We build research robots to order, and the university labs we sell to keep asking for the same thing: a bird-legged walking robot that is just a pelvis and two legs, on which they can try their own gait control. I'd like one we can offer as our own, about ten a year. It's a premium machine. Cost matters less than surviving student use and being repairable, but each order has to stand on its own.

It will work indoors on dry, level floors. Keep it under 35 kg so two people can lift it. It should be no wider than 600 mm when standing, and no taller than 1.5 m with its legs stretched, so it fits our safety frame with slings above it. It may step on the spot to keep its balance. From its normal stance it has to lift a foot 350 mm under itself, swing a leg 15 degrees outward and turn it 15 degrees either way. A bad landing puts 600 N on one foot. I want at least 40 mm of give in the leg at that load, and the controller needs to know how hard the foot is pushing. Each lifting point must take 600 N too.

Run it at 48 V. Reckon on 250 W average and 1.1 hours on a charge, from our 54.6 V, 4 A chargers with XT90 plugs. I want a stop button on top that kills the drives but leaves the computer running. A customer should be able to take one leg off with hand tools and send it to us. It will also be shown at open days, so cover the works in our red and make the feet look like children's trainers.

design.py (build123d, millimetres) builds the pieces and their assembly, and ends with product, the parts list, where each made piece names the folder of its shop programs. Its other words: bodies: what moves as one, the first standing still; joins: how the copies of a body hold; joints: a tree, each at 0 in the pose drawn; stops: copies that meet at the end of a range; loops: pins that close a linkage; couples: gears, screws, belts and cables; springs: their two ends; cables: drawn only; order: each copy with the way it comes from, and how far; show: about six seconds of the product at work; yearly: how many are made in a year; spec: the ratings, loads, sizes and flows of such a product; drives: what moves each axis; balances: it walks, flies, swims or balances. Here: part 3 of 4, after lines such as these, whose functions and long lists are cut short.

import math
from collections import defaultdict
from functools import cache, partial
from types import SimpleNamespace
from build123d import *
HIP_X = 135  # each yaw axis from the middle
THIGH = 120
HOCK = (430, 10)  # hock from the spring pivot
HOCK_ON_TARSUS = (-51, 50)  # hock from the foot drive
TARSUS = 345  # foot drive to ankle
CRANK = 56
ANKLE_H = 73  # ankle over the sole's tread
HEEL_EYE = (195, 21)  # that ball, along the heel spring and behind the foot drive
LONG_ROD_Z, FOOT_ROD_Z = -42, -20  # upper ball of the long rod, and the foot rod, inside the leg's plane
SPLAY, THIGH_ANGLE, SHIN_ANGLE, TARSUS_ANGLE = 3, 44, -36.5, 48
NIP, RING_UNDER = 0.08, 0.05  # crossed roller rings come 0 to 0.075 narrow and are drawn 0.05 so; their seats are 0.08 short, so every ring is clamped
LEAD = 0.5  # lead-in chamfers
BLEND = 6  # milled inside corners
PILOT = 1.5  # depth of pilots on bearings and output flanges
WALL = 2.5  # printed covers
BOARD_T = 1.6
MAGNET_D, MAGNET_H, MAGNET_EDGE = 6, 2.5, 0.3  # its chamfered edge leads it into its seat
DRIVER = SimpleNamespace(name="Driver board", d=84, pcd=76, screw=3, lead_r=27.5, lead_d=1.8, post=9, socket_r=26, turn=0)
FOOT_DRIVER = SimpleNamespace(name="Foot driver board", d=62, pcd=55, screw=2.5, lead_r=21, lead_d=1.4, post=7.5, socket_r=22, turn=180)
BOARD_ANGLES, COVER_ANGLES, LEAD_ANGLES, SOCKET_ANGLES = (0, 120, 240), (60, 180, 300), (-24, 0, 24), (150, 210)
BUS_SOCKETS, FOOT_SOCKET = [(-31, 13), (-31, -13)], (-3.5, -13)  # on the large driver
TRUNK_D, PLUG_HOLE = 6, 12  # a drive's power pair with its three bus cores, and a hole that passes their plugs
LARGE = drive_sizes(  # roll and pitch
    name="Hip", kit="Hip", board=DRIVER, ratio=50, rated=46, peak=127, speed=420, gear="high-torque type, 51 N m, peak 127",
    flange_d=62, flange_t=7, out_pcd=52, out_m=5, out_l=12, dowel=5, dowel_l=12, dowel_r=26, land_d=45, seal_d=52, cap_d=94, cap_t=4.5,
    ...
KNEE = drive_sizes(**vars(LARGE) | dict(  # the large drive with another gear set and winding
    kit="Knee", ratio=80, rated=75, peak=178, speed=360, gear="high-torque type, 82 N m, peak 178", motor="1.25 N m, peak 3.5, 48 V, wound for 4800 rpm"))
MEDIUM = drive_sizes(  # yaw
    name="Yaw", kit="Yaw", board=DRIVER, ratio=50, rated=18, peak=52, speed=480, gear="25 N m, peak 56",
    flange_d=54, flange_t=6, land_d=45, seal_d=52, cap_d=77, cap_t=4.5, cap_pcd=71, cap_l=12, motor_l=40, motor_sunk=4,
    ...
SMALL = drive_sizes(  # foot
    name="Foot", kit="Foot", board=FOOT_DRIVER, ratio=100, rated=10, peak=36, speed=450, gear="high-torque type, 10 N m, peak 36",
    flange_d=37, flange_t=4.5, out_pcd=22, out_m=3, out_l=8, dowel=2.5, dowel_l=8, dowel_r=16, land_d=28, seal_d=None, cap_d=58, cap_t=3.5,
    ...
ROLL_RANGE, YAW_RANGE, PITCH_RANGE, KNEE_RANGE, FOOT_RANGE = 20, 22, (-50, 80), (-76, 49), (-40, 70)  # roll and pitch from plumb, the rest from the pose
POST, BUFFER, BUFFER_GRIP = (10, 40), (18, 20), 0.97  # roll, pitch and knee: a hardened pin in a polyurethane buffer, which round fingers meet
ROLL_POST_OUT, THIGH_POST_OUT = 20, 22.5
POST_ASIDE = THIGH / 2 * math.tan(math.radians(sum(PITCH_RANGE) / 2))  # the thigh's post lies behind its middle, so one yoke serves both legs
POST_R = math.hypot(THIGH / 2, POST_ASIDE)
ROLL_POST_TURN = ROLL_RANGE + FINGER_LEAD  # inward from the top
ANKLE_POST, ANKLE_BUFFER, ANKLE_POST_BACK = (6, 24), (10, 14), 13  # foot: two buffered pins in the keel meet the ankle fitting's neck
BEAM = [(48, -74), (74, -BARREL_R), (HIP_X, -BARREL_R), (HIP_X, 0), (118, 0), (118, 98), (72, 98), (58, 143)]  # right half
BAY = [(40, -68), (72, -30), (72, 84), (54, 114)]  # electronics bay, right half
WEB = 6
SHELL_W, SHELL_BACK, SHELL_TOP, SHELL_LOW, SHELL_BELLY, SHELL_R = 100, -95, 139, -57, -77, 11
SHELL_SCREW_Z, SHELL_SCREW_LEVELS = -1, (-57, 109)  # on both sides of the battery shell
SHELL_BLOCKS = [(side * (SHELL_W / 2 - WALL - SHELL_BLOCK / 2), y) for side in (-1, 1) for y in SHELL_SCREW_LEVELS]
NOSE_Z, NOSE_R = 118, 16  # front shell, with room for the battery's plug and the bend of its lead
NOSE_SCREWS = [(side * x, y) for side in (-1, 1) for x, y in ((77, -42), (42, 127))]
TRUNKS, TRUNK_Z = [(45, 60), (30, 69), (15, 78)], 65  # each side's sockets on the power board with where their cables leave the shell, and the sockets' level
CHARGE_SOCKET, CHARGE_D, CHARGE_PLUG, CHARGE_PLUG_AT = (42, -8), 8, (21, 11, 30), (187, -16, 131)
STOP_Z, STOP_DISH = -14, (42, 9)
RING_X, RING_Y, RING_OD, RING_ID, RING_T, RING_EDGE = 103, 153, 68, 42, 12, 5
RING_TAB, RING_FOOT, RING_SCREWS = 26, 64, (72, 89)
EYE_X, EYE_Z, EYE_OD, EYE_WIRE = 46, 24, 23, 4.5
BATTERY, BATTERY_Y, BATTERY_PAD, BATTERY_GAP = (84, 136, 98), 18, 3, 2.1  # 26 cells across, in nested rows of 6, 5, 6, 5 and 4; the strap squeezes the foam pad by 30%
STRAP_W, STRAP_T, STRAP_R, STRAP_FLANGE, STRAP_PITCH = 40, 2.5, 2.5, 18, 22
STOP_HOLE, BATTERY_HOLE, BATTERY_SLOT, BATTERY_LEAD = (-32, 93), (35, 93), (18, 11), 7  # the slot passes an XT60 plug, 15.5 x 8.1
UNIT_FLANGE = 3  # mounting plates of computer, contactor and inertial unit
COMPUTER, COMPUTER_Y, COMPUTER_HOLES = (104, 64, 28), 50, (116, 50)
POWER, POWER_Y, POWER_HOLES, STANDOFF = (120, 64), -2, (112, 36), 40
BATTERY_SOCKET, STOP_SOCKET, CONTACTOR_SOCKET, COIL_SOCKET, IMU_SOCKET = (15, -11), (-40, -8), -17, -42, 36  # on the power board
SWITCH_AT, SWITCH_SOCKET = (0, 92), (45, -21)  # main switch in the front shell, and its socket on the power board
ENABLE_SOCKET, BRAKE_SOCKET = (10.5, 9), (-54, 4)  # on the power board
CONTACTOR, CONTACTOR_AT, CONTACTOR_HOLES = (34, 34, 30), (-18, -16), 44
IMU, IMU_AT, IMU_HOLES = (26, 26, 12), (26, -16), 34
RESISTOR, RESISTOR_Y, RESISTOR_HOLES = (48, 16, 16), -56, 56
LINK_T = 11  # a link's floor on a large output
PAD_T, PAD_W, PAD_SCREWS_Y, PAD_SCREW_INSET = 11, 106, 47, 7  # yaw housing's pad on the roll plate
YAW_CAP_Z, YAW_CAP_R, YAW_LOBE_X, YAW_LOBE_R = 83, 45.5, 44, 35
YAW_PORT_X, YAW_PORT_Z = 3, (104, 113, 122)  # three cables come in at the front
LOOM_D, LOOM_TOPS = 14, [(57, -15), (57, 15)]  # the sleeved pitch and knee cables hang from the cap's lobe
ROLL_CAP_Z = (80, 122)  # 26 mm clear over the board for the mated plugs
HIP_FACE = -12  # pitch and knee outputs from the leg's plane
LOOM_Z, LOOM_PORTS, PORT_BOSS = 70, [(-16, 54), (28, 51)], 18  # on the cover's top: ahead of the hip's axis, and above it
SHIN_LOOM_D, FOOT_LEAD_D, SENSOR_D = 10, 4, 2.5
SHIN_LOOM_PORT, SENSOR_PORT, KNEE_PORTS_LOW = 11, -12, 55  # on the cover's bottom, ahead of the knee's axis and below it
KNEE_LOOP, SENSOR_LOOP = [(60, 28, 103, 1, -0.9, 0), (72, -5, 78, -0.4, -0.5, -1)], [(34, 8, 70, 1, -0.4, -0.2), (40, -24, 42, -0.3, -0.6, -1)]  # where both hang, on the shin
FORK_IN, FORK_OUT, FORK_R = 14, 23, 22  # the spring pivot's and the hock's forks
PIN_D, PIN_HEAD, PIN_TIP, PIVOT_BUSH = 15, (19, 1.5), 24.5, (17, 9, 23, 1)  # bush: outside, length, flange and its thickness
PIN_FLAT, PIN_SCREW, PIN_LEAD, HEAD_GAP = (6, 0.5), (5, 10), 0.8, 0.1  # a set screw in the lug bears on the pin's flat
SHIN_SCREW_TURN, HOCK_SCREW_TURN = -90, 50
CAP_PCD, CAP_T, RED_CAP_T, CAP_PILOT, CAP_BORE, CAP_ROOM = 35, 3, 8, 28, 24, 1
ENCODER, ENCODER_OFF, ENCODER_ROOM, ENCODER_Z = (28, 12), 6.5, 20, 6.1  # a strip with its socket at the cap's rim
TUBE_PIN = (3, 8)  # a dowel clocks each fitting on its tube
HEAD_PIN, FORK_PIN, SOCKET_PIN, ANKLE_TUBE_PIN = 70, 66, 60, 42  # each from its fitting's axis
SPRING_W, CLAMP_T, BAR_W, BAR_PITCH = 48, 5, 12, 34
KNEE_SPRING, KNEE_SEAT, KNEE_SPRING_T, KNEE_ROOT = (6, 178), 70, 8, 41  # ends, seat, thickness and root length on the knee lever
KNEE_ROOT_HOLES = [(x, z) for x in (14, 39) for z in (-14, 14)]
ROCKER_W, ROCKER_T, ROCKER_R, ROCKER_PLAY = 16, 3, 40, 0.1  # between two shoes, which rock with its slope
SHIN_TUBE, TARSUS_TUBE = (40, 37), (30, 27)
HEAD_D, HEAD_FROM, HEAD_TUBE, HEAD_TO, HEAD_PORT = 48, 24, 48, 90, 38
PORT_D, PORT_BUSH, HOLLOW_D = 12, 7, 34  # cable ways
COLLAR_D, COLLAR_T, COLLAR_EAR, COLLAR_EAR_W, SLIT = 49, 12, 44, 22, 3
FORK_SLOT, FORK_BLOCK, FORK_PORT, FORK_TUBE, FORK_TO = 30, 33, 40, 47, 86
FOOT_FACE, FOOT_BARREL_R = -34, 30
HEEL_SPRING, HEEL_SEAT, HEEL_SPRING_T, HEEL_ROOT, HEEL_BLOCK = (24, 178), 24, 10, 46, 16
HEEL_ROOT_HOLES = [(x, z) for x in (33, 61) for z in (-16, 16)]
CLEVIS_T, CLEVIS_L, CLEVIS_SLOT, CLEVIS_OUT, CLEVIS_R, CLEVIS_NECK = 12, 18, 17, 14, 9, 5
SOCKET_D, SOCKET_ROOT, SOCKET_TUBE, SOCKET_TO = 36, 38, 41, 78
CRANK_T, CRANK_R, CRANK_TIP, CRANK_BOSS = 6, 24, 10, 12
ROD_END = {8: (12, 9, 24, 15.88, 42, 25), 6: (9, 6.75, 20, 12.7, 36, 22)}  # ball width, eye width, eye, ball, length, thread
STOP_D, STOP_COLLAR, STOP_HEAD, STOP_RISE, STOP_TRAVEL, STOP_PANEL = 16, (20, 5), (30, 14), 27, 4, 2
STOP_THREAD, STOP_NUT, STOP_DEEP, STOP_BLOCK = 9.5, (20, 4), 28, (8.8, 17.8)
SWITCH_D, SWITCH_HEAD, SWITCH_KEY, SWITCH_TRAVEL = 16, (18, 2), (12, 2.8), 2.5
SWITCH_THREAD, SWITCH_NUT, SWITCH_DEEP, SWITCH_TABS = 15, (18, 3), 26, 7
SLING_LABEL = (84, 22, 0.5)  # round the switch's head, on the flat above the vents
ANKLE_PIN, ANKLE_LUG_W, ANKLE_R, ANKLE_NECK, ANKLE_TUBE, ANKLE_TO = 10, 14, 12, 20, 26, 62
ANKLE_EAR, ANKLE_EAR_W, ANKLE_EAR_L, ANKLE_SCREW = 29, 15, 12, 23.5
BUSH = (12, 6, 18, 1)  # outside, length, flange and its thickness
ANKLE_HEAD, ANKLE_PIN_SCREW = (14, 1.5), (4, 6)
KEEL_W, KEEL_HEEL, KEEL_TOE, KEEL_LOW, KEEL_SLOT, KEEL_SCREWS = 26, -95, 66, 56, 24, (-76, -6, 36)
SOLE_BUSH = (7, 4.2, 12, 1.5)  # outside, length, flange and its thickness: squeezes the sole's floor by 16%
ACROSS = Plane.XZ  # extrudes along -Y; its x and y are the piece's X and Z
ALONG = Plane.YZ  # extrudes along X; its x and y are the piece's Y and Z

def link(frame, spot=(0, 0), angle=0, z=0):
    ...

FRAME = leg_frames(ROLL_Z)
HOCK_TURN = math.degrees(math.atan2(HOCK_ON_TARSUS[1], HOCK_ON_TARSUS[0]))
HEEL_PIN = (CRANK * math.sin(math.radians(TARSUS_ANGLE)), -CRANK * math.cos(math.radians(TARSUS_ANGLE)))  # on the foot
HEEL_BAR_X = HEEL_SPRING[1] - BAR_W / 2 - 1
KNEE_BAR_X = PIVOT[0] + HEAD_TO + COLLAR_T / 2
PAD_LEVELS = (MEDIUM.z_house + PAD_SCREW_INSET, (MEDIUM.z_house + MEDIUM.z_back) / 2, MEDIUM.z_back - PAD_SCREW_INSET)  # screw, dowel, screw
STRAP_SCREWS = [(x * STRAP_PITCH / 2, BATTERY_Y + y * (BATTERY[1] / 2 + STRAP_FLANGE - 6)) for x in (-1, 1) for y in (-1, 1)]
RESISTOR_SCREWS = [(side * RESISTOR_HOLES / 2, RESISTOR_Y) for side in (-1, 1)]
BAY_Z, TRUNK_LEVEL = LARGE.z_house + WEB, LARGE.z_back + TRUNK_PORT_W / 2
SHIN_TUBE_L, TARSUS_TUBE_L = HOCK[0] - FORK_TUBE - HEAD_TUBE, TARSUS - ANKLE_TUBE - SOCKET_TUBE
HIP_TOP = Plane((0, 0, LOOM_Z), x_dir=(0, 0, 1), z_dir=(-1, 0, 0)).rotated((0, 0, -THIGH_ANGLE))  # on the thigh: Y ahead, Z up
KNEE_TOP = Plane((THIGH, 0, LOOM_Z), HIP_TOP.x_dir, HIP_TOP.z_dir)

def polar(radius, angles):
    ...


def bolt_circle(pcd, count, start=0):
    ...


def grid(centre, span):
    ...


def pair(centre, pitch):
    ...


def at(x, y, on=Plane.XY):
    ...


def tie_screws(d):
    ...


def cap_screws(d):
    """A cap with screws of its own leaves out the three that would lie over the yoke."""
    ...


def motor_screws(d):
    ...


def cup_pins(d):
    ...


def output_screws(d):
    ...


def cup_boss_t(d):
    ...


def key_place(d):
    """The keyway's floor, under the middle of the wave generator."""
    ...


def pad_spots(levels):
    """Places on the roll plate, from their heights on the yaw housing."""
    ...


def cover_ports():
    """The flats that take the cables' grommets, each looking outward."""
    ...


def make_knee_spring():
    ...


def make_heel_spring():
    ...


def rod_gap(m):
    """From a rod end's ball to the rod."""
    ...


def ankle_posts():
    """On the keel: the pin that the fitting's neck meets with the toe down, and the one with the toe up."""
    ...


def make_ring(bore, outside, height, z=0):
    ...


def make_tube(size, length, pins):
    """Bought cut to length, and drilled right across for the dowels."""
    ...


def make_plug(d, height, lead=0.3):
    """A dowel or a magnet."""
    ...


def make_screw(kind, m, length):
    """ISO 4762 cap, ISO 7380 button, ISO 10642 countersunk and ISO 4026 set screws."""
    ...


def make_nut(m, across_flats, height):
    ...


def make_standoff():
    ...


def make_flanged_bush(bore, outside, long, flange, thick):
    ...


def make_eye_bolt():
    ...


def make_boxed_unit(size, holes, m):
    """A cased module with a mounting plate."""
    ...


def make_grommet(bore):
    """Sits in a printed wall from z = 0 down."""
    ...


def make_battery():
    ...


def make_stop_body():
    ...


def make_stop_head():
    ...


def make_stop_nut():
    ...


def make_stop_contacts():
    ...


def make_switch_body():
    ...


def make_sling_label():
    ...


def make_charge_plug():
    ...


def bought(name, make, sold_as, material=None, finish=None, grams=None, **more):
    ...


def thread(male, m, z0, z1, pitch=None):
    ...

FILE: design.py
for name, size, length, pins, finish, grams in (
        ("Shin tube", SHIN_TUBE, SHIN_TUBE_L, [x - HEAD_TUBE for x in (HEAD_PIN, HEAD_TO + COLLAR_T / 2, HOCK[0] - FORK_PIN)], "#3c3950 paint", 94),
        ("Tarsus tube", TARSUS_TUBE, TARSUS_TUBE_L, [x - SOCKET_TUBE for x in (SOCKET_PIN, TARSUS - ANKLE_TUBE_PIN)], "#1e1d22 paint", 58)):
    bought(name, partial(make_tube, size, length, pins), f"roll-wrapped carbon fibre tube {size[0]} x {size[1]}, {length} long, cross-drilled", "carbon fibre", finish, grams)
for name, make, thick, finish, grams in (("Knee spring", make_knee_spring, KNEE_SPRING_T, "black plastic", 125), ("Heel spring", make_heel_spring, HEEL_SPRING_T, "white plastic", 142)):
    bought(name, make, f"leaf spring strip {SPRING_W} x {thick}, unidirectional glass-epoxy, 40 GPa, 1000 MPa, cut to length and drilled", "unidirectional glass fibre epoxy", finish, grams)
bought("Pivot bush", partial(make_flanged_bush, PIN_D, *PIVOT_BUSH), "flanged composite bush 15 x 17 x 9, flange 23",  # swinging, it bears 6.7 kN and takes 3.7 at most
       "mild steel strip with sintered bronze and PTFE lining", "tin-plated steel", 4.8)
bought("Ankle bush", partial(make_flanged_bush, ANKLE_PIN, *BUSH), "flanged plain bush 10 x 12 x 6, flange 18, plastic", "filled pa6 with solid lubricant", "dark grey plastic", 0.5)
bought("Encoder magnet", partial(make_plug, MAGNET_D, MAGNET_H, MAGNET_EDGE),
       f"encoder magnet, disc {MAGNET_D} x {MAGNET_H}, edges {MAGNET_EDGE}, NdFeB N35H, diametrically magnetised", "magnet NdFeB", "nickel")
bought("Standoff", make_standoff, f"hexagon standoff M3 x {STANDOFF}, male-female, 5.5 across flats, brass", "brass", "brass", 7,
       threads=[thread(True, 3, -WEB + 0.5, 0), thread(False, 3, STANDOFF, STANDOFF - 9)])
bought("Eye bolt", make_eye_bolt, "eye bolt M5, stainless A2", "stainless steel 304", "bright steel", 11, threads=[thread(True, 5, -10, 0)])
for bore in (SENSOR_D, FOOT_LEAD_D, TRUNK_D, CHARGE_D):
    bought(f"Grommet {bore}", partial(make_grommet, bore), f"split rubber grommet, bore {bore}, for a {PLUG_HOLE} hole in a {WALL} wall", "rubber", "black rubber", 0.6)
bought("Loom guide", partial(make_grommet, TRUNK_D + 2), f"split snap bush, bore {TRUNK_D + 2}, rounded mouths, for a {PLUG_HOLE} hole in a {WALL} wall, nylon", "pa6", "black plastic", 0.4, flexible=True)
bought("Port bush", partial(make_ring, SHIN_LOOM_D, PORT_D, PORT_BUSH), f"rubber cable bush {SHIN_LOOM_D} x {PORT_D} x {PORT_BUSH}", "rubber", "black rubber", 0.3)
bought("Battery", make_battery, "lithium-ion battery pack 48 V 8 Ah, 13S2P 21700, 60 A peak, with protection board and thermistor", "lithium-ion cells in shrink sleeve", "blue plastic", 2070)
bought("Computer", partial(make_boxed_unit, COMPUTER, grid((0, 0), COMPUTER_HOLES), 3), "fanless control computer 12 V 15 W with CAN, Ethernet, radio and a watchdog relay", "aluminium", "dark grey paint", 320)
bought("Contactor", partial(make_boxed_unit, CONTACTOR, pair((0, 0), CONTACTOR_HOLES), 4), "DC contactor 60 V 60 A, coil 12 V 2 W", "pa6", "black plastic", 110)
bought("Brake resistor", partial(make_boxed_unit, RESISTOR, [(x, 0) for x, _ in RESISTOR_SCREWS], 3), "aluminium-housed resistor 4.7 ohm 50 W, 500 J pulse", "aluminium", "#c8a030 anodised aluminium", 32)
bought("Inertial unit", partial(make_boxed_unit, IMU, pair((0, 0), IMU_HOLES), 3), "inertial measurement unit 12 V 0.5 W, CAN", "aluminium", "orange paint", 20)
STOP = "emergency stop button 16 mm, 30 mm head, twist release, 2 NC"
bought("Stop button body", make_stop_body, STOP, "pa6", "black plastic", 5, threads=[thread(True, STOP_D, -STOP_THREAD, -0.5, 1)])
bought("Stop button head", make_stop_head, STOP, "pa6", "red plastic", 6)
bought("Stop button nut", make_stop_nut, STOP, "pa6", "grey plastic", 1.5, threads=[thread(False, STOP_D, -5.9, -STOP_PANEL, 1)])
bought("Stop button contacts", make_stop_contacts, STOP, "pa6", "grey plastic", 5)
SWITCH = "latching panel switch 16 mm, flush, stainless, 48 V DC 2 A"
bought("Main switch body", make_switch_body, SWITCH, "stainless steel 304", "stainless steel", 13.7, threads=[thread(True, SWITCH_D, -SWITCH_THREAD, 0, 1)])
bought("Main switch button", partial(make_plug, *SWITCH_KEY), SWITCH, "stainless steel 304", "stainless steel", 2.3)
bought("Main switch nut", partial(make_nut, SWITCH_D, *SWITCH_NUT), SWITCH, "nickel brass", "nickel", 2.4, threads=[thread(False, SWITCH_D, 0, SWITCH_NUT[1], 1)])
bought("Sling label", make_sling_label, f"self-adhesive aluminium label {SLING_LABEL[0]} x {SLING_LABEL[1]} x {SLING_LABEL[2]}, printed: "
       "RUN ONLY WITH BOTH RINGS IN SLINGS SHORT ENOUGH TO CATCH THE PELVIS", "aluminium", "#e0b020 anodised aluminium", 2.1)
bought("Charge plug", make_charge_plug, "XT90 cable plug, female, 40 A", "pa6", "#e0b020 plastic", 8)


# ---- Assembly: every copy with its place and body, the joins, the joints and the order
PLACES, BODIES, JOINS = defaultdict(list), defaultdict(list, pelvis=[]), []
JOINTS, STOPS, LOOPS, COUPLES, DRIVES, SPRINGS, CABLES = [], [], [], [], [], [], []
FLIP = Rot(180, 0, 0)
SCREW_NAMES = {"ISO4762": "Cap screw", "ISO7380": "Button screw", "ISO10642": "Countersunk screw", "ISO4026": "Set screw"}


def numbers(vector):
    return [round(v, 4) for v in vector]


def spot(frame, x=0, y=0, z=0):
    return numbers((frame * Pos(x, y, z)).position)


def way(frame, x=0, y=0, z=1):
    return numbers(((frame * Pos(x, y, z)).position - frame.position).normalized())


def on_side(side, frame, flat=False):
    """The frame itself on the right; on the left its mirror image, for a piece symmetric about its XZ plane, or if flat about its XY plane."""
    if side > 0:
        return frame
    plane, over = Plane(frame), lambda v: Vector(-v.X, v.Y, v.Z)
    return Plane(over(plane.origin), x_dir=over(plane.x_dir), z_dir=over(plane.z_dir) * (-1 if flat else 1)).location


def put(piece, body, place):
    PLACES[piece].append(place)
    BODIES[body].append(copy := f"{piece}-{len(PLACES[piece])}")
    return copy


def step(copies, direction=None, travel=0):
    copies = [copies] if isinstance(copies, str) else copies
    return {"put": copies, **({"from": direction, "travel": travel} if direction else {})}


def group(name, steps, direction, travel):
    return [{"group": name, "steps": steps}, step(f"@{name}", direction, travel)]


def join(kind, copy, *others):
    JOINS.extend([copy, other, kind] for other in others)


def screws(body, frame, spots, m, length, kind="ISO4762"):
    """Screws whose heads bear on the frame's XY plane and look along its Z. Those that go into tapped metal are set with thread locker."""
    name = bought(f"{SCREW_NAMES[kind]} M{m}x{length}", partial(make_screw, kind, m, length), f"{kind} M{m}x{length}", finish="blackened steel")
    return step([put(name, body, frame * Pos(x, y)) for x, y in spots], way(frame), length + 2)


def hinge(name, on, moves, frame, side=1, **more):
    JOINTS.append({"name": name, "type": "hinge", "on": on, "moves": moves, "at": spot(frame), "axis": way(frame, z=side), **more})


def end_stops(name, ends, moving, fixed):
    STOPS.extend({"joint": name, "at": end, "between": [moving, copy]} for end, copy in zip(ends, fixed))


def post_steps(body, holder, frame, out):
    """A buffered pin that stands out of the back of a link; the frame's Z goes into the link."""
    pin, buffer = put(f"Dowel {POST[0]}x{POST[1]}", body, link(frame, z=-out)), put("Buffer", body, link(frame, z=-out))
    join("press", pin, holder, buffer)
    return [step(pin, way(frame, z=-1), 25), step(buffer, way(frame, z=-1), 25)], buffer


def tube_pin(body, fitting, frame, radius):
    """The frame lies on the tube's axis, with its Z along the dowel."""
    pin = put(f"Dowel {TUBE_PIN[0]}x{TUBE_PIN[1]}", body, link(frame, z=radius - LEAD - TUBE_PIN[1]))
    join("press", pin, fitting)
    return step(pin, way(frame), 10)


def leaf_spring(copy, frame_at, ends, middle, root_body, tip_body):
    SPRINGS.append({"copy": copy, "from": [root_body, spot(frame_at(ends[0], middle))], "to": [tip_body, spot(frame_at(ends[1], middle))]})


def motor_steps(d, name, case_body, case):
    """A motor built in its housing, with the wave generator on its shaft."""
    n, rotor_body, up, down = d.name, f"{name} rotor", way(case), way(case, z=-1)
    level = lambda t: link(case, z=d.z_motor + t)
    housing, shaft = put(f"{n} motor housing", case_body, level(0)), put(f"{n} rotor shaft", rotor_body, level(0))
    outer, inner = put(f"{n} rotor bearing outer ring", case_body, level(d.t_ball)), put(f"{n} rotor bearing inner ring", rotor_body, level(d.t_ball))
    stator, windings = put(f"{d.kit} stator", case_body, level(d.t_stack)), put(f"{d.kit} windings", case_body, link(level(d.t_stack), angle=d.board.turn))
    rotor, magnet = put(f"{d.kit} rotor", rotor_body, level(d.t_stack)), put("Encoder magnet", rotor_body, level(d.t_magnet - MAGNET_H))
    spacer, key = put(f"{n} rotor spacer", rotor_body, level(d.hub_h)), put(f"{n} key", rotor_body, level(0) * key_place(d).location)
    generator = put(f"{d.kit} wave generator", rotor_body, level(-d.spline_w))
    bore_clip = put(f"{n} bore circlip", case_body, level(d.t_ball - d.bore_clip[0]))
    shaft_clip = put(f"{n} shaft circlip", rotor_body, level(-d.spline_w - d.shaft_clip[0]))
    join("glue", housing, stator)
    join("press", housing, outer)
    join("snap", housing, bore_clip)
    join("glue", shaft, rotor, magnet)
    join("press", shaft, inner)
    join("snap", shaft, shaft_clip)
    steps = [step(housing), step([outer, inner], down, 25), step(bore_clip, down, 15), step([stator, windings], up, 40),
             *group(f"{name} rotor", [step(shaft), step(rotor, down, 50), step(magnet, up, 5)], up, 55), step(spacer, down, 25),
             {"put": [key], "path": [[3 * v for v in way(case, 0, 1, 0)], [-25 * v for v in up]]}, step(generator, down, 22), step(shaft_clip, down, 5)]
    return steps, stator, windings, rotor, generator

def drive_steps(d, name, case, output, case_body, output_body, sense, hub=None):
    """One drive, built into the link that houses it. Its hinge is `name`, which turns the output about Z (sense 1) or the case (sense -1).
    The faces of cap, circular spline and motor housing get flange sealant, and the cup is packed with grease."""
    n, up, down = d.name, way(case), way(case, z=-1)
    own_hub = hub is None
    hub = hub or put(f"{n} output hub", output_body, output)
    cap, disc = put(f"{n} bearing cap", case_body, case), put(f"{n} clamp disc", output_body, link(output, z=d.z_disc))
    outer = put(f"{n} output bearing outer ring", case_body, link(case, z=d.z_bearing + RING_UNDER))
    inner = put(f"{n} output bearing inner ring", output_body, link(output, z=d.z_bearing + RING_UNDER))
    cup, spline = put(f"{d.kit} flexspline", output_body, link(output, z=d.z_spline)), put(f"{d.kit} circular spline", case_body, link(case, z=d.z_spline))
    ring = put(f"{n} washer ring", output_body, link(output, z=d.z_cup + cup_boss_t(d)))
    board = put(d.board.name, case_body, link(case, angle=d.board.turn, z=d.z_board))
    pins = [put(f"Dowel {d.pins[0]}x{d.pins[1]}", output_body, link(output, xy, z=d.z_disc - d.pins[3])) for xy in cup_pins(d)]
    join("press", hub, *pins)
    front = [step(hub), step(pins, up, 12), step(cap, up, 30)]
    if own_hub:
        dowel = put(f"Dowel {d.dowel}x{d.dowel_l}", output_body, output * Pos(d.dowel_r, 0, d.flange_t - d.dowel_l - 0.5))
        join("press", hub, dowel)
        front.insert(1, step(dowel, down, 10))
    if d.seal_d:
        seal = put(f"{n} lip seal", case_body, link(case, z=d.z_cap))
        join("press", cap, seal)
        front[-1:] = group(f"{name} cap", [step(cap), step(seal, down, 12)], up, 35)
    motor, stator, windings, rotor, generator = motor_steps(d, name, case_body, case)
    join("solder", board, windings)
    joint = next(j for j in JOINTS if j["name"] == name)
    JOINTS.append({"name": f"{name} rotor", "type": "hinge", "on": case_body, "moves": f"{name} rotor", "at": spot(case, z=d.z_motor + d.t_ball), "axis": joint["axis"]})
    COUPLES.append({"follows": f"{name} rotor", "drive": name, "ratio": -d.ratio * sense, "between": [generator, cup], "unit": True})
    DRIVES.append({"joint": name, "by": [stator, rotor], "rated": d.rated, "peak": d.peak, "speed": d.speed, "brake": False})
    from_front = link(case, z=d.z_cap) * FLIP
    if d.cap_pcd:
        closing = [screws(case_body, link(case, z=d.z_motor), tie_screws(d), d.tie_m, d.tie_l), *group(f"{name} motor", motor, up, 20),
                   screws(case_body, link(case, z=d.z_board - d.motor_sunk), motor_screws(d), d.tie_m, d.motor_l), screws(case_body, from_front, cap_screws(d), d.tie_m, d.cap_l)]
    else:
        closing = [*group(f"{name} motor", motor, up, 20), screws(case_body, from_front, tie_screws(d), d.tie_m, d.tie_l)]
    return [*group(f"{name} output", [*front, step([outer, inner], up, 20), step(disc, up, 10)], down, 20),
            step(cup, up, 35), step(ring, up, 35),
            screws(output_body, link(output, z=d.z_cup + cup_boss_t(d) + d.ring_t), bolt_circle(d.boss_pcd, d.boss_n), d.boss_m, d.boss_l),
            step(spline, up, 15), *closing,
            step(board, up, 6), screws(case_body, link(case, z=d.z_board + BOARD_T), polar(d.board.pcd / 2, BOARD_ANGLES), d.board.screw, 8)]


def output_steps(d, body, output, thick):
    return screws(body, link(output, z=-thick / 2) * FLIP, output_screws(d), d.out_m, d.out_l)


def cover_screws(d, body, case, angles=COVER_ANGLES):
    return screws(body, link(case, z=d.z_board + BOARD_T + 3), polar(d.board.pcd / 2, angles), d.board.screw, 10)


def bush_steps(piece, body, holder, frame, half, long, mouth):
    """Two flanged bushes, which come in through a fork's mouth and are pressed into its cheeks from inside."""
    steps = []
    for place in (link(frame, z=-half), link(frame, z=half) * FLIP):
        join("press", holder, bush := put(piece, body, place))
        steps.append({"put": [bush], "path": [[long * v for v in way(place)], [50 * v for v in mouth]]})
    return steps


def pin_steps(piece, body, frame, d, screw):
    """A headed pin, with the set screw that bears on its flat along the frame's X."""
    pin = put(piece, body, frame)
    return pin, [step(pin, way(frame), 50), screws(body, frame * ALONG.offset(d / 2 - PIN_FLAT[1] + screw[1]).location, [(0, 0)], *screw, "ISO4026")]


def pivot_steps(name, frame, clocked, fork_body, lug_body, cap_turn=0):
    """The pin with its magnet, a plain cap outside and an encoder cap inside."""
    out, inward = way(frame), way(frame, z=-1)
    (pin, steps), magnet = pin_steps("Pivot pin", lug_body, clocked, PIN_D, PIN_SCREW), put("Encoder magnet", lug_body, link(frame, z=-PIN_TIP))
    outside, inside = link(frame, z=FORK_OUT), link(frame, angle=cap_turn, z=-FORK_OUT) * FLIP
    red, board = put("Encoder cap", fork_body, inside), put("Encoder board", fork_body, link(inside, (-ENCODER_OFF, 0), z=ENCODER_Z) * FLIP)
    join("glue", pin, magnet)
    join("glue", red, board)
    return [*steps, step(magnet, inward, 8),
            step(put("Pivot cap", fork_body, outside), out, 5), screws(fork_body, link(outside, z=CAP_T), bolt_circle(CAP_PCD, 3), 3, 10, "ISO10642"),
            *group(f"{name} encoder", [step(red), step(board, out, 10)], inward, 8), screws(fork_body, link(inside, z=RED_CAP_T - 3.5), bolt_circle(CAP_PCD, 3), 3, 10)]


def rod_steps(piece, m, body, ends, ball_bodies):
    """A rod between two ball frames, with its rod ends and jam nuts."""
    a, b = (end.position for end in ends)
    across = (b - a).cross(Plane(ends[0]).z_dir)
    bar = put(piece, body, link(Plane(a, x_dir=across, z_dir=b - a).location, z=rod_gap(m)))
    steps = [step(bar)]
    for end, outward, ball_body in zip(ends, (a - b, b - a), ball_bodies):
        frame = Plane(end.position, x_dir=across, z_dir=outward).location
        eye, ball, nut = put(f"Rod end M{m}", body, frame), put(f"Rod end ball M{m}", ball_body, end * Rot(90, 0, 0)), put(f"Jam nut M{m}", body, link(frame, z=-rod_gap(m)))
        steps += group(f"{eye} with nut", [step([eye, ball]), step(nut, way(frame, z=-1), 22)], way(frame), 20)
    return steps


def roll_steps(side, s, f):
    """The roll drive in the pelvis beam, with its stop and the plate that takes the leg; and, for last, its cap."""
    roll, back, ends = f"{s} roll link", way(f.roll, z=-1), [-ROLL_RANGE - SPLAY, ROLL_RANGE - SPLAY]
    hinge(f"{s} roll", "pelvis", roll, link(f.roll, z=LARGE.z_bearing), -side, range=ends)
    plate = put("Roll plate", roll, f.roll)
    dowels = [put("Dowel 4x16", roll, f.roll * Pos(x, y, -LINK_T - 7)) for x, y in pad_spots(PAD_LEVELS[1:2])]
    cap = put("Roll cap", "pelvis", f.roll_case)
    grommets = [put(f"Grommet {TRUNK_D}", "pelvis", link(f.roll_case, xy, z=ROLL_CAP_Z[1])) for xy in polar(DRIVER.socket_r, SOCKET_ANGLES)]
    post, buffer = post_steps("pelvis", "Pelvis beam-1", link(f.roll_case, polar(POST_R, [180 - side * ROLL_POST_TURN])[0], z=LARGE.z_house), ROLL_POST_OUT)
    end_stops(f"{s} roll", ends, plate, [buffer] * 2)
    join("press", plate, *dowels)
    join("snap", cap, *grommets)
    return ([*post, *drive_steps(LARGE, f"{s} roll", f.roll_case, f.roll, "pelvis", roll, 1),
             *group(f"{s} roll plate", [step(plate), step(dowels, back, 12)], back, 12), output_steps(LARGE, roll, f.roll, LINK_T)],
            [*group(f"{s} roll cap", [step(cap), step(grommets, way(f.roll_case), 8)], way(f.roll_case), 25), cover_screws(LARGE, "pelvis", f.roll_case)])


def hip_steps(side, s, f):
    """The yaw drive on its yoke, and the thigh with its two drives and the post that stops both."""
    roll, yaw, thigh, knee = (f"{s} {name}" for name in ("roll link", "yoke", "thigh", "knee lever"))
    yaw_ends, pitch_ends = [-YAW_RANGE, YAW_RANGE], [end - THIGH_ANGLE for end in PITCH_RANGE]
    hinge(f"{s} yaw", roll, yaw, link(f.yaw, z=MEDIUM.z_bearing), -side, range=yaw_ends)
    hinge(f"{s} pitch", yaw, thigh, f.hip, side, range=pitch_ends)
    hinge(f"{s} knee", thigh, knee, f.knee, side, range=list(KNEE_RANGE))
    housing, yoke = put("Yaw housing", roll, on_side(side, link(FRAME.yaw, angle=90))), put("Hip yoke", yaw, f.yoke)
    hip_case, knee_case = link(f.thigh, z=HIP_FACE), link(f.thigh, (THIGH, 0), 180, HIP_FACE)
    house = put("Thigh housing", thigh, hip_case)
    post, buffer = post_steps(thigh, house, link(hip_case, (THIGH / 2, -side * POST_ASIDE), z=LARGE.z_house), THIGH_POST_OUT)
    steps = [step(housing), *drive_steps(MEDIUM, f"{s} yaw", f.yaw, f.yaw, roll, yaw, 1, yoke),
             *group(f"{s} thigh", [step(house), *post, *drive_steps(LARGE, f"{s} pitch", hip_case, link(f.hip, z=HIP_FACE), thigh, yaw, -1),
                                   *drive_steps(KNEE, f"{s} knee", knee_case, link(f.knee, z=HIP_FACE), thigh, knee, 1)], way(f.hip), 120),
             output_steps(LARGE, yaw, link(f.hip, z=HIP_FACE), LINK_T)]
    end_stops(f"{s} yaw", yaw_ends, yoke, [f"Yaw bearing cap-{len(PLACES['Yaw bearing cap'])}"] * 2)
    end_stops(f"{s} pitch", pitch_ends, buffer, [yoke] * 2)
    end_stops(f"{s} knee", KNEE_RANGE, f"{s.title()} knee lever-1", [buffer] * 2)
    return steps


def foot_steps(side, s, f, here, fitting):
    """Keel with its bushes and stops, shoe, sole and the foot rod."""
    foot, up = f"{s} foot", way(f.sole)
    worn = link(f.sole, angle=0 if side > 0 else 180)
    keel, sole, shoe = put("Foot keel", foot, here(FRAME.foot, True)), put("Sole", foot, worn), put(f"{s.title()} shoe", foot, worn)
    posts = [here(link(FRAME.foot, xy)) for xy in ankle_posts()]
    buffers = [put("Ankle buffer", foot, link(post, z=-ANKLE_BUFFER[1] / 2)) for post in posts]
    pins = [put(f"Dowel {ANKLE_POST[0]}x{ANKLE_POST[1]}", foot, link(post, z=-ANKLE_POST[1] / 2)) for post in posts]
    steps = [step(keel), *bush_steps("Ankle bush", foot, keel, f.foot, ANKLE_LUG_W / 2 + BUSH[3], BUSH[1], up), step(buffers, up, 40), step(pins, way(f.foot), 28)]
    for pin, buffer in zip(pins, buffers):
        join("press", pin, keel, buffer)
    end_stops(foot, FOOT_RANGE, fitting, buffers)
    join("glue", sole, shoe)
    crank_ball, heel_ball = here(link(FRAME.crank, (CRANK, 0), z=FOOT_ROD_Z - FOOT_FACE)), here(link(FRAME.foot, HEEL_PIN, z=FOOT_ROD_Z))
    rod = rod_steps("Foot rod", 6, f"{s} foot rod", (crank_ball, heel_ball), (f"{s} crank", foot))
    hinge(f"{s} foot rod", f"{s} crank", f"{s} foot rod", crank_ball, side)  # ball joints at both ends, which only swing in the leg's plane
    LOOPS.append({"between": [f"{s} foot rod", foot], "at": spot(heel_ball), "axis": way(heel_ball)})
    bed, spots, down = here(link(FRAME.sole, z=ANKLE_H - KEEL_LOW) * Rot(0, 0, 90)) * FLIP, [(y, 0) for y in KEEL_SCREWS], way(f.sole, z=-1)
    return [*steps, step(sole, down, 10), step([put("Sole bush", foot, link(bed, xy)) for xy in spots], down, 20),
            screws(foot, link(bed, z=SOLE_BUSH[1] + SOLE_BUSH[3]), spots, 4, 12, "ISO7380"), step(shoe, up, 90),
            *group(f"{s} foot rod", rod, way(f.tarsus, -1, 0, 0), 90), screws(foot, link(heel_ball, z=-ROD_END[6][0] / 2) * FLIP, [(0, 0)], 6, 25, "ISO7380")], crank_ball


def tarsus_steps(side, s, f, here):
    """Tarsus head with the foot drive, heel spring, tube, ankle and foot."""
    tarsus, tip, crank, inward, along = f"{s} tarsus", f"{s} heel tip", f"{s} crank", way(f.tarsus, z=-1), way(f.tarsus, 1, 0, 0)
    head, case = put(f"{s.title()} tarsus head", tarsus, f.tarsus), here(link(FRAME.tarsus, angle=HOCK_TURN, z=FOOT_FACE))
    drive = drive_steps(SMALL, f"{s} foot", case, f.crank, tarsus, crank, 1)
    leaf = lambda x, y: here(FRAME.heel * Pos(x, y, 0) * Rot(-90, 0, 0))
    behind, back_face = way(leaf(0, 0)), HEEL_SEAT + HEEL_SPRING_T
    spring, clevis = put("Heel spring", tarsus, leaf(0, HEEL_SEAT)), put("Heel clevis", tip, here(FRAME.heel, True))
    hinge(f"{s} heel spring", tarsus, tip, here(link(FRAME.heel, (HEEL_SPRING[0] + HEEL_ROOT + 36, HEEL_SEAT + HEEL_SPRING_T / 2))), side, range=[-3, 3], flexes=spring)
    leaf_spring(spring, leaf, HEEL_SPRING, HEEL_SEAT + HEEL_SPRING_T / 2, tarsus, tip)
    tube, fitting = put("Tarsus tube", tarsus, f.tarsus * ALONG.offset(SOCKET_TUBE).location), put("Ankle fitting", tarsus, f.ankle)
    join("glue", tube, head, fitting)
    ear = lambda y: f.ankle * Pos(ANKLE_EAR_L / 2 - ANKLE_TO, y, -ANKLE_SCREW) * Rot(-90, 0, 0)
    front = side * ANKLE_EAR_W / 2
    foot, crank_ball = foot_steps(side, s, f, here, fitting)
    _, pin = pin_steps("Ankle pin", tarsus, here(link(FRAME.ankle, angle=90)), ANKLE_PIN, ANKLE_PIN_SCREW)
    return [step(head), *drive, step(put("Foot crank", crank, f.crank), inward, 8), output_steps(SMALL, crank, f.crank, CRANK_T),
            step(spring, behind, 5), step(put("Heel spring clamp", tarsus, leaf(0, back_face)), behind, 5),
            screws(tarsus, leaf(0, back_face + CLAMP_T), HEEL_ROOT_HOLES, 5, 25, "ISO7380"),
            step(clevis, way(leaf(0, 0), z=-1), 5), step(put("Spring bar", tip, leaf(HEEL_BAR_X, back_face)), behind, 5),
            screws(tip, leaf(HEEL_BAR_X, back_face + CLAMP_T), pair((0, 0), BAR_PITCH), 4, 25, "ISO7380"),
            step(tube, along, 45), tube_pin(tarsus, head, link(f.tarsus, (SOCKET_PIN, 0)), SOCKET_D / 2),
            step(fitting, along, 45), tube_pin(tarsus, fitting, link(f.ankle, (-ANKLE_TUBE_PIN, 0)), SOCKET_D / 2),
            screws(tarsus, ear(front) * (Location() if side > 0 else FLIP), [(0, 0)], 3, 20),
            step(put("Lock nut M3", tarsus, ear(-front) * (FLIP if side > 0 else Location())), way(ear(0), z=-side), 8),
            *group(f"{s} foot", foot, way(f.sole, z=-1), 60), *pin,
            screws(crank, link(crank_ball, z=ROD_END[6][0] / 2), [(0, 0)], 6, 20, "ISO7380")]


def shin_steps(side, s, f, here):
    """Knee lever, spring pivot, shin, hock, and all below."""
    knee, shin, along = f"{s} knee lever", f"{s} shin", way(f.shin, 1, 0, 0)
    lever, head = put(f"{s.title()} knee lever", knee, f.knee), put("Shin head", shin, f.shin)
    tube, fork = put("Shin tube", shin, f.shin * ALONG.offset(HEAD_TUBE).location), put("Shin fork", shin, here(FRAME.hock, True))
    seat = here(FRAME.shin * ALONG.offset(HEAD_TO).location)
    collar = put("Spring collar", shin, seat)
    join("glue", tube, head, fork)
    join("clamp", collar, tube)
    ear = lambda z: here(link(FRAME.shin, (HEAD_TO + COLLAR_T / 2, 8 - COLLAR_EAR), z=z))
    leaf = lambda x, y: here(FRAME.knee * Pos(x, y, 0) * Rot(-90, 0, 0))
    ahead, face, tip_spots = way(leaf(0, 0)), KNEE_SEAT + KNEE_SPRING_T, pair((0, 0), BAR_PITCH)
    spring = put("Knee spring", knee, leaf(0, KNEE_SEAT))
    hinge(f"{s} spring pivot", knee, shin, f.shin, side, range=[-9, 3])  # as far as the knee spring's slots let it
    leaf_spring(spring, leaf, KNEE_SPRING, KNEE_SEAT + KNEE_SPRING_T / 2, knee, shin)
    hinge(f"{s} hock", shin, f"{s} tarsus", f.hock, side)
    hinge(f"{s} foot", f"{s} tarsus", f"{s} crank", f.crank * Pos(0, 0, SMALL.z_bearing), side, range=list(FOOT_RANGE))
    hinge(f"{s} ankle", f"{s} tarsus", f"{s} foot", f.ankle, side)
    tarsus = tarsus_steps(side, s, f, here)
    ports = [f.shin * Pos(HEAD_PORT, 0, HEAD_D / 2 - PORT_BUSH),
             *[here(link(FRAME.hock, (-FORK_PORT, -HOCK[1])) * turned * Pos(0, 0, FORK_OUT - PORT_BUSH)) for turned in (Location(), FLIP)]]
    bushes = [put("Port bush", shin, port) for port in ports]
    join("glue", head, bushes[0])
    join("glue", fork, *bushes[1:])
    tubes = [step(head), step(tube, along, 50), tube_pin(shin, head, link(f.shin, (HEAD_PIN, 0)), HEAD_D / 2),
             step(collar, along, SHIN_TUBE_L), tube_pin(shin, collar, link(seat, z=COLLAR_T / 2) * Rot(-90, 0, 0), COLLAR_D / 2),
             screws(shin, ear(-COLLAR_EAR_W / 2) * FLIP, [(0, 0)], 5, 30, "ISO7380"), step(put("Lock nut M5", shin, ear(COLLAR_EAR_W / 2)), way(ear(0)), 10),
             *group(f"{s} shin fork", [step(fork), *bush_steps("Pivot bush", shin, fork, f.hock, FORK_IN, PIVOT_BUSH[1], along)], along, 45),
             tube_pin(shin, fork, here(link(FRAME.hock, (-FORK_PIN, -HOCK[1])), True), FORK_OUT),
             *[step(bush, way(port), 10) for bush, port in zip(bushes, ports)]]
    bar = face + ROCKER_T + ROCKER_PLAY
    return [step(lever), *bush_steps("Pivot bush", knee, lever, f.shin, FORK_IN, PIVOT_BUSH[1], along), *group(f"{s} shin", tubes, along, 50),
            *pivot_steps(f"{s} pivot", f.shin, link(f.shin, angle=SHIN_SCREW_TURN), knee, shin, 120 * side),
            step(put("Spring shoe", shin, leaf(KNEE_BAR_X, KNEE_SEAT) * FLIP), ahead, 5),
            step(spring, ahead, 5), step(put("Knee spring clamp", knee, leaf(0, face)), ahead, 5), screws(knee, leaf(0, face + CLAMP_T), KNEE_ROOT_HOLES, 5, 20, "ISO7380"),
            step([put("Spring sleeve", shin, link(leaf(KNEE_BAR_X, KNEE_SEAT - ROCKER_T), xy)) for xy in tip_spots], ahead, 16),
            step(put("Spring shoe", shin, leaf(KNEE_BAR_X, face)), ahead, 5),
            step(put("Spring bar", shin, leaf(KNEE_BAR_X, bar)), ahead, 5), screws(shin, leaf(KNEE_BAR_X, bar + CLAMP_T), tip_spots, 4, 25, "ISO7380"),
            *group(f"{s} tarsus", tarsus, way(f.foot, 1, 0, 0), 60),
            *pivot_steps(f"{s} hock", f.hock, here(link(FRAME.tarsus, HOCK_ON_TARSUS, HOCK_SCREW_TURN)), shin, f"{s} tarsus")]


def leg_steps(side, s):
    """The steps for one side: the roll drive on the pelvis; the leg, which is built and wired on the bench and screwed to the roll plate;
    and the roll cap, which closes once the leg's cables are plugged in."""
    here = partial(on_side, side)
    f = SimpleNamespace(**{name: here(frame) for name, frame in vars(FRAME).items()})
    roll, yaw, thigh, knee, tip = (f"{s} {name}" for name in ("roll link", "yoke", "thigh", "knee lever", "heel tip"))
    (roll_drive, roll_cap), hip, shin = roll_steps(side, s, f), hip_steps(side, s, f), shin_steps(side, s, f, here)
    top, low = link(f.hip, z=LONG_ROD_Z), here(link(FRAME.heel, HEEL_EYE))
    rod = rod_steps("Long rod", 8, f"{s} long rod", (top, low), (yaw, tip))
    hinge(f"{s} long rod", yaw, f"{s} long rod", top, side)  # ball joints at both ends, which only swing in the leg's plane
    LOOPS.append({"between": [f"{s} long rod", tip], "at": spot(low), "axis": way(low)})
    links = [*hip, *group(f"{s} lower leg", shin, way(f.knee, z=-1), 70), output_steps(LARGE, knee, link(f.knee, z=HIP_FACE), LINK_T),
             step(put("Rod spacer", yaw, link(top, z=ROD_END[8][0] / 2)), way(top, z=-1), 5),
             *group(f"{s} long rod", rod, way(here(link(FRAME.hip, angle=-130)), 1, 0, 0), 60),
             screws(yaw, link(top, z=-ROD_END[8][0] / 2) * FLIP, [(0, 0)], 8, 35), screws(tip, link(low, z=CLEVIS_OUT), [(0, 0)], 8, 40),
             step(put("Lock nut M8", tip, link(low, z=-CLEVIS_OUT) * FLIP), way(low, z=-1), 14)]
    foot_case = here(link(FRAME.tarsus, angle=HOCK_TURN))
    port = here(FRAME.yaw * at(YAW_PORT_X, YAW_PORT_Z[1], ACROSS.offset(-YAW_CAP_R)).location)
    cap, grommet = put(f"{s.title()} yaw cap", roll, f.yaw), put("Trunk grommet", roll, port)
    guides = [put("Loom guide", roll, link(f.yaw, xy, z=YAW_CAP_Z) * FLIP) for xy in LOOM_TOPS]
    cover, flats = put(f"{s.title()} thigh cover", thigh, f.thigh), [here(FRAME.thigh * flat.location) for flat in cover_ports()]
    grips = [put(f"Grommet {bore}", thigh, flat) for bore, flat in zip((TRUNK_D, TRUNK_D, FOOT_LEAD_D, SENSOR_D), flats)]
    join("press", cap, grommet)
    join("snap", cap, *guides)
    join("snap", cover, *grips)
    covers = [*group(f"{s} yaw cap", [step(cap), step(grommet, way(port, z=-1), 10), step(guides, way(f.yaw, z=-1), 8)], way(f.yaw), 20), cover_screws(MEDIUM, roll, f.yaw),
              *group(f"{s} thigh cover", [step(cover), *[step(grip, way(flat), 8) for grip, flat in zip(grips, flats)]], way(f.thigh), 70),
              *[cover_screws(LARGE, thigh, link(f.thigh, (x, 0), angle, HIP_FACE), COVER_ANGLES[::2]) for x, angle in ((0, 0), (THIGH, 180))],
              step(put("Tarsus cover", f"{s} tarsus", foot_case), way(f.tarsus), 15), cover_screws(SMALL, f"{s} tarsus", link(foot_case, z=FOOT_FACE))]
    return roll_drive, [*group(f"{s} leg", [*links, *covers], way(f.roll, z=-1), 450),
                        screws(roll, link(f.roll, z=-LINK_T - PAD_T) * FLIP, pad_spots(PAD_LEVELS[::2]), 5, 20)], roll_cap


def pelvis_steps():
    """Rings, battery with its shell, and electronics."""
    body, p = "pelvis", FRAME.pelvis
    front, back, up = way(p), way(p, z=-1), way(p, 0, 1, 0)
    web, bay = link(p, z=LARGE.z_house), link(p, z=BAY_Z)
    steps = []
    for side in (-1, 1):
        steps += [step(put("Lifting ring", body, link(web, (side * RING_X, RING_Y))), back, 15),
                  screws(body, web * FLIP, [(side * RING_X, -y) for y in RING_SCREWS], 6, 25, "ISO7380"),
                  step(put("Eye bolt", body, p * Pos(side * EYE_X, BEAM[-1][1], EYE_Z) * Rot(-90, 0, 0)), up, 12)]
    mat, battery, strap = (put(piece, body, link(web, (0, BATTERY_Y), z=-off)) for piece, off in (("Battery pad", BATTERY_PAD), ("Battery", BATTERY_GAP), ("Battery strap", 0)))
    grommet = put("Battery grommet", body, link(web, BATTERY_HOLE))
    join("glue", mat, "Pelvis beam-1")
    join("press", grommet, "Pelvis beam-1")
    steps += [step(mat, back, 5), step(battery, back, 10), step(strap, back, 105), step(grommet, front, 10),
              screws(body, link(web, z=-STRAP_T) * FLIP, [(x, -y) for x, y in STRAP_SCREWS], 4, 8, "ISO7380")]
    shell, panel = put("Battery shell", body, p), p * Pos(0, SHELL_TOP - STOP_DISH[1], STOP_Z) * Rot(-90, 0, 0)
    button = [put("Stop button body", body, panel), put("Stop button head", "stop button", panel)]
    JOINTS.append({"name": "stop", "type": "slide", "on": body, "moves": "stop button", "at": spot(panel, z=STOP_RISE), "axis": way(panel, z=-1), "range": [0, STOP_TRAVEL]})
    steps += [step([put("Shell block", body, link(web, xy, z=PILOT)) for xy in SHELL_BLOCKS], back, 10), screws(body, bay, SHELL_BLOCKS, 4, 12),
              *group("battery shell", [step(shell), step(button, up, 40),
                                       *[{"put": [put(f"Stop button {part}", body, panel)], "path": [[0, 0, -12], [0, 50, 0]]} for part in ("nut", "contacts")]], back, 120),
              *[screws(body, p * ALONG.offset(side * SHELL_W / 2).location * turned, [(y, side * SHELL_SCREW_Z) for y in SHELL_SCREW_LEVELS], 4, 12, "ISO7380")
                for side, turned in ((1, Location()), (-1, FLIP))]]
    for piece, centre, holes, m in (("Computer", (0, COMPUTER_Y), grid((0, COMPUTER_Y), COMPUTER_HOLES), 3),
                                    ("Contactor", CONTACTOR_AT, pair(CONTACTOR_AT, CONTACTOR_HOLES), 4), ("Inertial unit", IMU_AT, pair(IMU_AT, IMU_HOLES), 3),
                                    ("Brake resistor", (0, RESISTOR_Y), RESISTOR_SCREWS, 3)):
        steps += [step(put(piece, body, link(bay, centre)), front, 40), screws(body, link(bay, z=UNIT_FLANGE), holes, m, 8)]
    posts = grid((0, POWER_Y), POWER_HOLES)
    return [*steps, step([put("Standoff", body, link(bay, xy)) for xy in posts], front, 40),
            step(put("Power board", body, link(bay, (0, POWER_Y), z=STANDOFF)), front, 10), screws(body, link(bay, z=STANDOFF + BOARD_T), posts, 3, 8)]


def front_steps():
    """Last of all, with every cable plugged in: the front shell comes down over the grommets of the legs' cables."""
    body, p = "pelvis", FRAME.pelvis
    front, back = way(p), way(p, z=-1)
    nose, grommet = put("Front shell", body, p), put(f"Grommet {CHARGE_D}", body, link(p, CHARGE_SOCKET, z=NOSE_Z))
    trunks = [put("Trunk grommet", body, p * Pos(side * (BAY[1][0] + BLEND + 1), TRUNKS[1][1], TRUNK_LEVEL) * Rot(0, -90 * side, 0)) for side in (-1, 1)]
    face = link(p, SWITCH_AT, z=NOSE_Z)
    switch = [put("Main switch body", body, face), put("Main switch button", "switch button", link(face, z=SWITCH_HEAD[1] + 0.3 - SWITCH_KEY[1]))]
    JOINTS.append({"name": "main switch", "type": "slide", "on": body, "moves": "switch button", "at": spot(face, z=SWITCH_HEAD[1]), "axis": back, "range": [0, SWITCH_TRAVEL]})
    label = put("Sling label", body, face)
    join("snap", nose, grommet)
    join("glue", nose, label)
    return [step(trunks, front, 10),
            *group("front shell", [step(nose), step(grommet, front, 8), step(label, front, 5), step(switch, front, 40), step(put("Main switch nut", body, link(face, z=-WALL) * FLIP), back, 35)], front, 40),
            screws(body, link(p, z=LARGE.z_back + 3), NOSE_SCREWS, 3, 10),
            step(put("Charge plug", body, p * Pos(*CHARGE_PLUG_AT) * Rot(90, 0, 0)), front, 30)]


ORDER = [step(put("Pelvis beam", "pelvis", FRAME.pelvis))]
(RIGHT_ROLL, RIGHT_LEG, RIGHT_CAP), (LEFT_ROLL, LEFT_LEG, LEFT_CAP) = leg_steps(1, "right"), leg_steps(-1, "left")
ORDER += [*RIGHT_ROLL, *LEFT_ROLL, *pelvis_steps(), *RIGHT_LEG, *LEFT_LEG, *RIGHT_CAP, *LEFT_CAP, *front_steps()]


# ---- Cables
def run(body, frame, *stops):
    """Points of a cable that are fast to one body, each a place and a direction in that frame."""
    return [[body, spot(frame, *stop[:3]), way(frame, *stop[3:])] for stop in stops]


def cable(d, through, side=1):
    over = lambda v: [side * v[0], v[1], v[2]]
    CABLES.append({"d": d, "finish": "black rubber", "through": [[body, over(place), over(heading)] for body, place, heading in through]})


def pelvis_cables():
    on, top, low = partial(run, "pelvis", FRAME.pelvis), BAY_Z + STANDOFF + BOARD_T, POWER_Y - POWER[1] / 2
    (stop_x, stop_y), (battery_x, battery_y), (plug_x, plug_y) = STOP_HOLE, BATTERY_HOLE, BATTERY_SOCKET
    bend, cups = 3 * BATTERY_LEAD, top + 28.5  # the mated XT60 ends with its solder cups
    across = (plug_x - battery_x, plug_y - battery_y, 0)
    cable(BATTERY_LEAD, on((battery_x, battery_y - 3.5, -22, 0, 0, 1), (*BATTERY_HOLE, LARGE.z_house, 0, 0, 1), (*BATTERY_HOLE, cups, 0, 0, 1),
                           (battery_x - 4, battery_y - bend, cups + bend, *across), (plug_x + 4, plug_y + bend, cups + bend, *across),
                           (*BATTERY_SOCKET, cups, 0, 0, -1), (*BATTERY_SOCKET, top + 12, 0, 0, -1)))
    cable(4, on((-4, stop_y + 5, STOP_Z + 7, -4, -1, 0), (*STOP_HOLE, 18, 0, 0, 1), (*STOP_HOLE, 66, 0, 0, 1), (stop_x, stop_y - 20, 86, 0, -1, 0),
                (STOP_SOCKET[0], STOP_SOCKET[1] + 16, 86, 0, -1, 0), (*STOP_SOCKET, top + 8, 0, 0, -1)))
    tabs = NOSE_Z - SWITCH_DEEP - SWITCH_TABS
    cable(3, on((SWITCH_AT[0] + 2, SWITCH_AT[1] - 1.4, tabs + 3, 0, -1, 0), (12, 58, 86, 1, -3, 0), (54, 8, 86, 0, -1, 0), (*SWITCH_SOCKET, top + 8, -1, -1, -3)))
    cable(4, on((0, COMPUTER_Y + 10, BAY_Z + COMPUTER[2], 0, 0, 1), (0, COMPUTER_Y - 7, top + 3, 0, -1, 0), (0, low + POWER[1], top + 3, 0, -1, 0)))
    x, y = ENABLE_SOCKET[0], POWER_Y + ENABLE_SOCKET[1]
    cable(2.5, on((7, COMPUTER_Y + 24, BAY_Z + COMPUTER[2], 0, 0, 1), (7, COMPUTER_Y + 4, 78, 0, -1, 0), (x, y + 10, 79, 0, -1, 0), (x, y, top + 8, 0, 0, -1)))
    x, y = BRAKE_SOCKET[0], POWER_Y + BRAKE_SOCKET[1]
    cable(3, on((-RESISTOR[0] / 2, RESISTOR_Y, BAY_Z + 10, -1, 0, 0), (-45, -49, 50, -0.2, 0.2, 1), (-47, -42, 78, 0, 0.4, 1), (x + 2, y - 16, 94, -0.2, 1, 0), (x, y, top + 14, 0, 0, -1)))
    for d, x0, y0, z0, x1 in ((5, CONTACTOR_AT[0] - 9, CONTACTOR[1], 12, CONTACTOR_SOCKET - 3.6), (5, CONTACTOR_AT[0] + 9, CONTACTOR[1], 12, CONTACTOR_SOCKET + 3.6),
                              (2.5, CONTACTOR_AT[0] - 13, CONTACTOR[1], 22, COIL_SOCKET), (3, IMU_AT[0] + 8, IMU[1], 8, IMU_SOCKET)):
        start, rise = CONTACTOR_AT[1] - y0 / 2, (top + 3 - BAY_Z - z0) / 2
        cable(d, on((x0, start, BAY_Z + z0, 0, -1, 0), ((x0 + x1) / 2, low - rise, BAY_Z + z0 + rise, x1 - x0, 0, 2 * rise), (x1, low, top + 3, 0, 1, 0)))
    cable(CHARGE_D, on((*CHARGE_SOCKET, top + 10, 0, 0, 1), (*CHARGE_SOCKET, NOSE_Z + 2, 0, 0, 1), (CHARGE_SOCKET[0] + 26, -5, NOSE_Z + 28, 6, 1, 0),
                (HIP_X + 10, 9, NOSE_Z + 18, 1, 0, -0.1), (*CHARGE_PLUG_AT, 1, -2, 0)))

def leg_cables(side, s):
    """Laid on the right side, and mirrored for the left."""
    lay, pelvis = partial(cable, side=side), partial(run, "pelvis", FRAME.pelvis)
    cap, thigh = partial(run, f"{s} roll link", FRAME.yaw), partial(run, f"{s} thigh", FRAME.thigh)
    hip, knee = (partial(run, f"{s} thigh", FRAME.thigh * plane.location) for plane in (HIP_TOP, KNEE_TOP))
    shin, hock = partial(run, f"{s} shin", FRAME.shin), partial(run, f"{s} shin", FRAME.hock)
    tarsus = partial(run, f"{s} tarsus", link(FRAME.tarsus, angle=HOCK_TURN))
    (x, y), _ = polar(DRIVER.socket_r, SOCKET_ANGLES)
    (bus_x, bus_y), _ = BUS_SOCKETS
    plug, yaw_plug, thigh_plug, lid = LARGE.z_board + 12, MEDIUM.z_board + 13, HIP_FACE + LARGE.z_board + 13, ROLL_CAP_Z[1] + 2
    leaves = [pelvis((-socket_x, POWER_Y + POWER[1] / 2, TRUNK_Z - 1, 0, 1, 0), (-BAY[1][0], port_y, TRUNK_LEVEL, -1, 0, 0),
                     (-BAY[1][0] - BLEND - 3, port_y, TRUNK_LEVEL, -1, 0, 0)) for socket_x, port_y in TRUNKS]
    enters = [cap((YAW_PORT_X, YAW_CAP_R, z, 0, -1, 0), (YAW_PORT_X, YAW_CAP_R - 9, z, 0, -1, 0)) for z in YAW_PORT_Z]
    # roll drive, and on to the yaw drive
    lay(TRUNK_D, leaves[0] + pelvis((-100, 60, 78, 0, 0, 1), (-100, 60, lid, 0, 0, 1), (-111, 41, lid + 22, -3, -5, 0), (y - HIP_X, -x, lid, 0, 0, -1), (y - HIP_X, -x, plug, 0, 0, -1)))
    lay(TRUNK_D, pelvis((-y - HIP_X, -x, plug, 0, 0, 1), (-y - HIP_X, -x, lid, 0, 0, 1), (-148, 48, lid + 26, 0, 1, 0), (-148, 74, lid, 0, 0, -1))
        + enters[0] + cap((x, y, yaw_plug, -1, -0.6, 0)))
    # Pitch and knee drives: over the beam, through the yaw cap, and down to grommets in the thigh cover. Each cable slides in its guide in the
    # cap's floor, and its bight in the cap pays out 120 mm; the thigh takes 113 when it swings right back and turns. The braided sleeves lie bunched, and stretch.
    over = lambda k: pelvis((-99, TRUNKS[k][1] + 4, 67, -1, 0.3, 0.9), (-123, TRUNKS[k][1] + 13, 82, -1, 0.3, 0), (-144, TRUNKS[k][1] + 19, 60, 0, 0.1, -1))
    bights = [cap((-15, 3, 111, -0.2, -1, -0.1), (5, -23, 109, 1, -0.1, 0), (46, -28, 116, 1, 0, 0.4), (70, 3, 113, -0.3, 1, -0.6)),
              cap((-20, -3, 116, -0.1, -1, -0.2), (7, -29, 122, 1, 0.2, 0.3), (38, 10, 131, 1, 0.7, -0.3), (60, 8, 120, 0.8, -1, -1))]
    drops = []
    for k, bight, top, (ahead, high) in zip((1, 2), bights, LOOM_TOPS[::-1], LOOM_PORTS[::-1]):
        below, above = cap((*top, YAW_CAP_Z - 1.5, 0, 0, -1)), hip((0, ahead, high + 1.5, 0, 0, -1))
        drops.append(bight + cap((*top, YAW_CAP_Z + 5, 0, 0, -1)) + below + above + hip((0, ahead, high - 4, 0, 0, -1)))
        lay(TRUNK_D, leaves[k] + over(k) + enters[k] + drops[-1])
        lay(LOOM_D, below + above)
    (rear, rear_high), (front, front_high) = LOOM_PORTS
    lay(SENSOR_D, hip((0, rear, rear_high - 2, 0, 0, -1), (9, rear, 43, 1, 0, 0)) + thigh((x, y, thigh_plug, 1, -0.3, 0)))
    lay(SENSOR_D, hip((0, front, front_high - 2, 0, 0, -1), (0, front, 43, 0, 0, -1), (9, front, 34, 1, 0, 0)) + thigh((12, 30, thigh_plug + 3, 1, -1, 0), (THIGH - x, y, thigh_plug, 1, 0, 0)))
    # the bus goes on from the yaw driver inside the pitch drive's cable, and from the pitch driver to the knee's
    lay(SENSOR_D, cap((bus_x, -bus_y, yaw_plug - 4, 0.2, 0.2, 1), (-25, 6, 111, 0.3, 1, 0.3), (-9, 31, 118, 1, 0.1, 0.3), (-1, 21, 121, -0.3, -1, 0))
        + drops[1] + hip((9, rear, 43, 1, 0, 0)) + thigh((-38, 16, thigh_plug + 5, 1, -0.5, 0.5), (bus_x, bus_y, thigh_plug - 2, 0.3, -0.2, -1)))
    lay(SENSOR_D, thigh((bus_x, -bus_y, thigh_plug - 4, 0.6, 0, 1), (-14, -20, thigh_plug + 5, 1, -0.2, 0), (THIGH + 14, -20, thigh_plug + 5, 1, 0.2, 0),
                        (THIGH - bus_x, -bus_y, thigh_plug - 4, 0.6, 0, -1)))
    # Foot drive: from the knee's driver in a sleeved loop to the shin, down its tube, and across the hock on its axis.
    # The loop is 222 long, and the knee takes about 200 when it is folded.
    lay(SENSOR_D, thigh((THIGH - FOOT_SOCKET[0], -side * FOOT_SOCKET[1], thigh_plug - 4, 0.3, 0, 1), (THIGH + 22, -4, thigh_plug + 4, 1, -0.7, 0))
        + knee((9, SHIN_LOOM_PORT, -44, -1, 0, 0), (0, SHIN_LOOM_PORT, 2 - KNEE_PORTS_LOW, 0, 0, -1)))
    lay(SHIN_LOOM_D, knee((0, SHIN_LOOM_PORT, 2 - KNEE_PORTS_LOW - 3.5, 0, 0, -1)) + shin(*KNEE_LOOP, (HEAD_PORT, 0, HEAD_D / 2 - 2, 0, 0, -1)))
    (x, y), _ = polar(FOOT_DRIVER.socket_r, [FOOT_DRIVER.turn + a for a in SOCKET_ANGLES])
    board = FOOT_FACE + SMALL.z_board + BOARD_T + 2.5
    lay(FOOT_LEAD_D, shin((HEAD_PORT, 0, HEAD_D / 2 - 2, 0, 0, -1), (HEAD_PORT + 24, 0, -4, 1, 0, 0))
        + hock((-FORK_PORT - 22, -HOCK[1], 0, 1, 0, 0), (-FORK_PORT, -HOCK[1] - 1, 20, 1, -0.3, 2), (-20, -8, 31, 1, 0.3, 0), (-4, -3, 31, 1, 0.3, 0))
        + tarsus((50, 0, 32, -1, 0, 0), (x, side * y, board, -1, 0, 0)))
    # encoders of the spring pivot and the hock
    (port, mouth), inside = [polar(r, [300])[0] for r in (FORK_R - 3, FORK_R + 2)], BOARD_T + 2.2 - FORK_OUT - ENCODER_Z
    lay(SENSOR_D, thigh((THIGH + DRIVER.socket_r, 0, thigh_plug - 6, 0.3, -1, 0.2)) + knee((9, SENSOR_PORT, -44, -1, 0, 0), (0, SENSOR_PORT, -KNEE_PORTS_LOW - 2, 0, 0, -1))
        + run(f"{s} knee lever", FRAME.shin, *SENSOR_LOOP, (16, -38, 0, -0.2, 0, -1), (17, -38, -16, 0, 0, -1), (*mouth, inside, -1, 1.7, 0), (*port, inside, -1, 1.7, 0)))
    lay(SENSOR_D, hock((3 - FORK_R, 0, inside, -1, 0, 0), (-FORK_R - 2, 0, inside, -1, 0, 0), (-FORK_PORT + 6, -4, inside - 4, -1, -0.8, 0),
                       (-FORK_PORT, -HOCK[1], -20, 0, 0, 1), (-FORK_PORT + 1, -HOCK[1] + 2.5, 20, 0, 0, 1), (-20, -4, 31, 1, 0.3, 0), (-5, 1, 31, 1, 0.3, 0))
        + tarsus((50, 4, 32, -1, 0, 0), (x, -side * y, board, -1, 0, 0)))


pelvis_cables()
leg_cables(1, "right")
leg_cables(-1, "left")

AXES = ("roll", "yaw", "pitch", "knee", "foot", "spring pivot", "heel spring")
GAIT = {"stand": (0, 0, 0, -1, 0, 0, 0), "high": (0, 0, 34, -64, -26, 0, 0), "out": (12, 16, 26, -48, -18, 0, 0),
        "ahead": (0, 0, 5, -1, 1, 0, 0), "under": (0, 0, -3, -1, 3, -1, 0), "behind": (0, 0, -13, -3, 7, 0, 0), "swing": (0, 0, 12, -28, -11, 0, 0)}
STRIDE = [("ahead", "behind", 0.5), ("under", "swing", 0.4), ("behind", "ahead", 0.4), ("swing", "under", 0.4)]
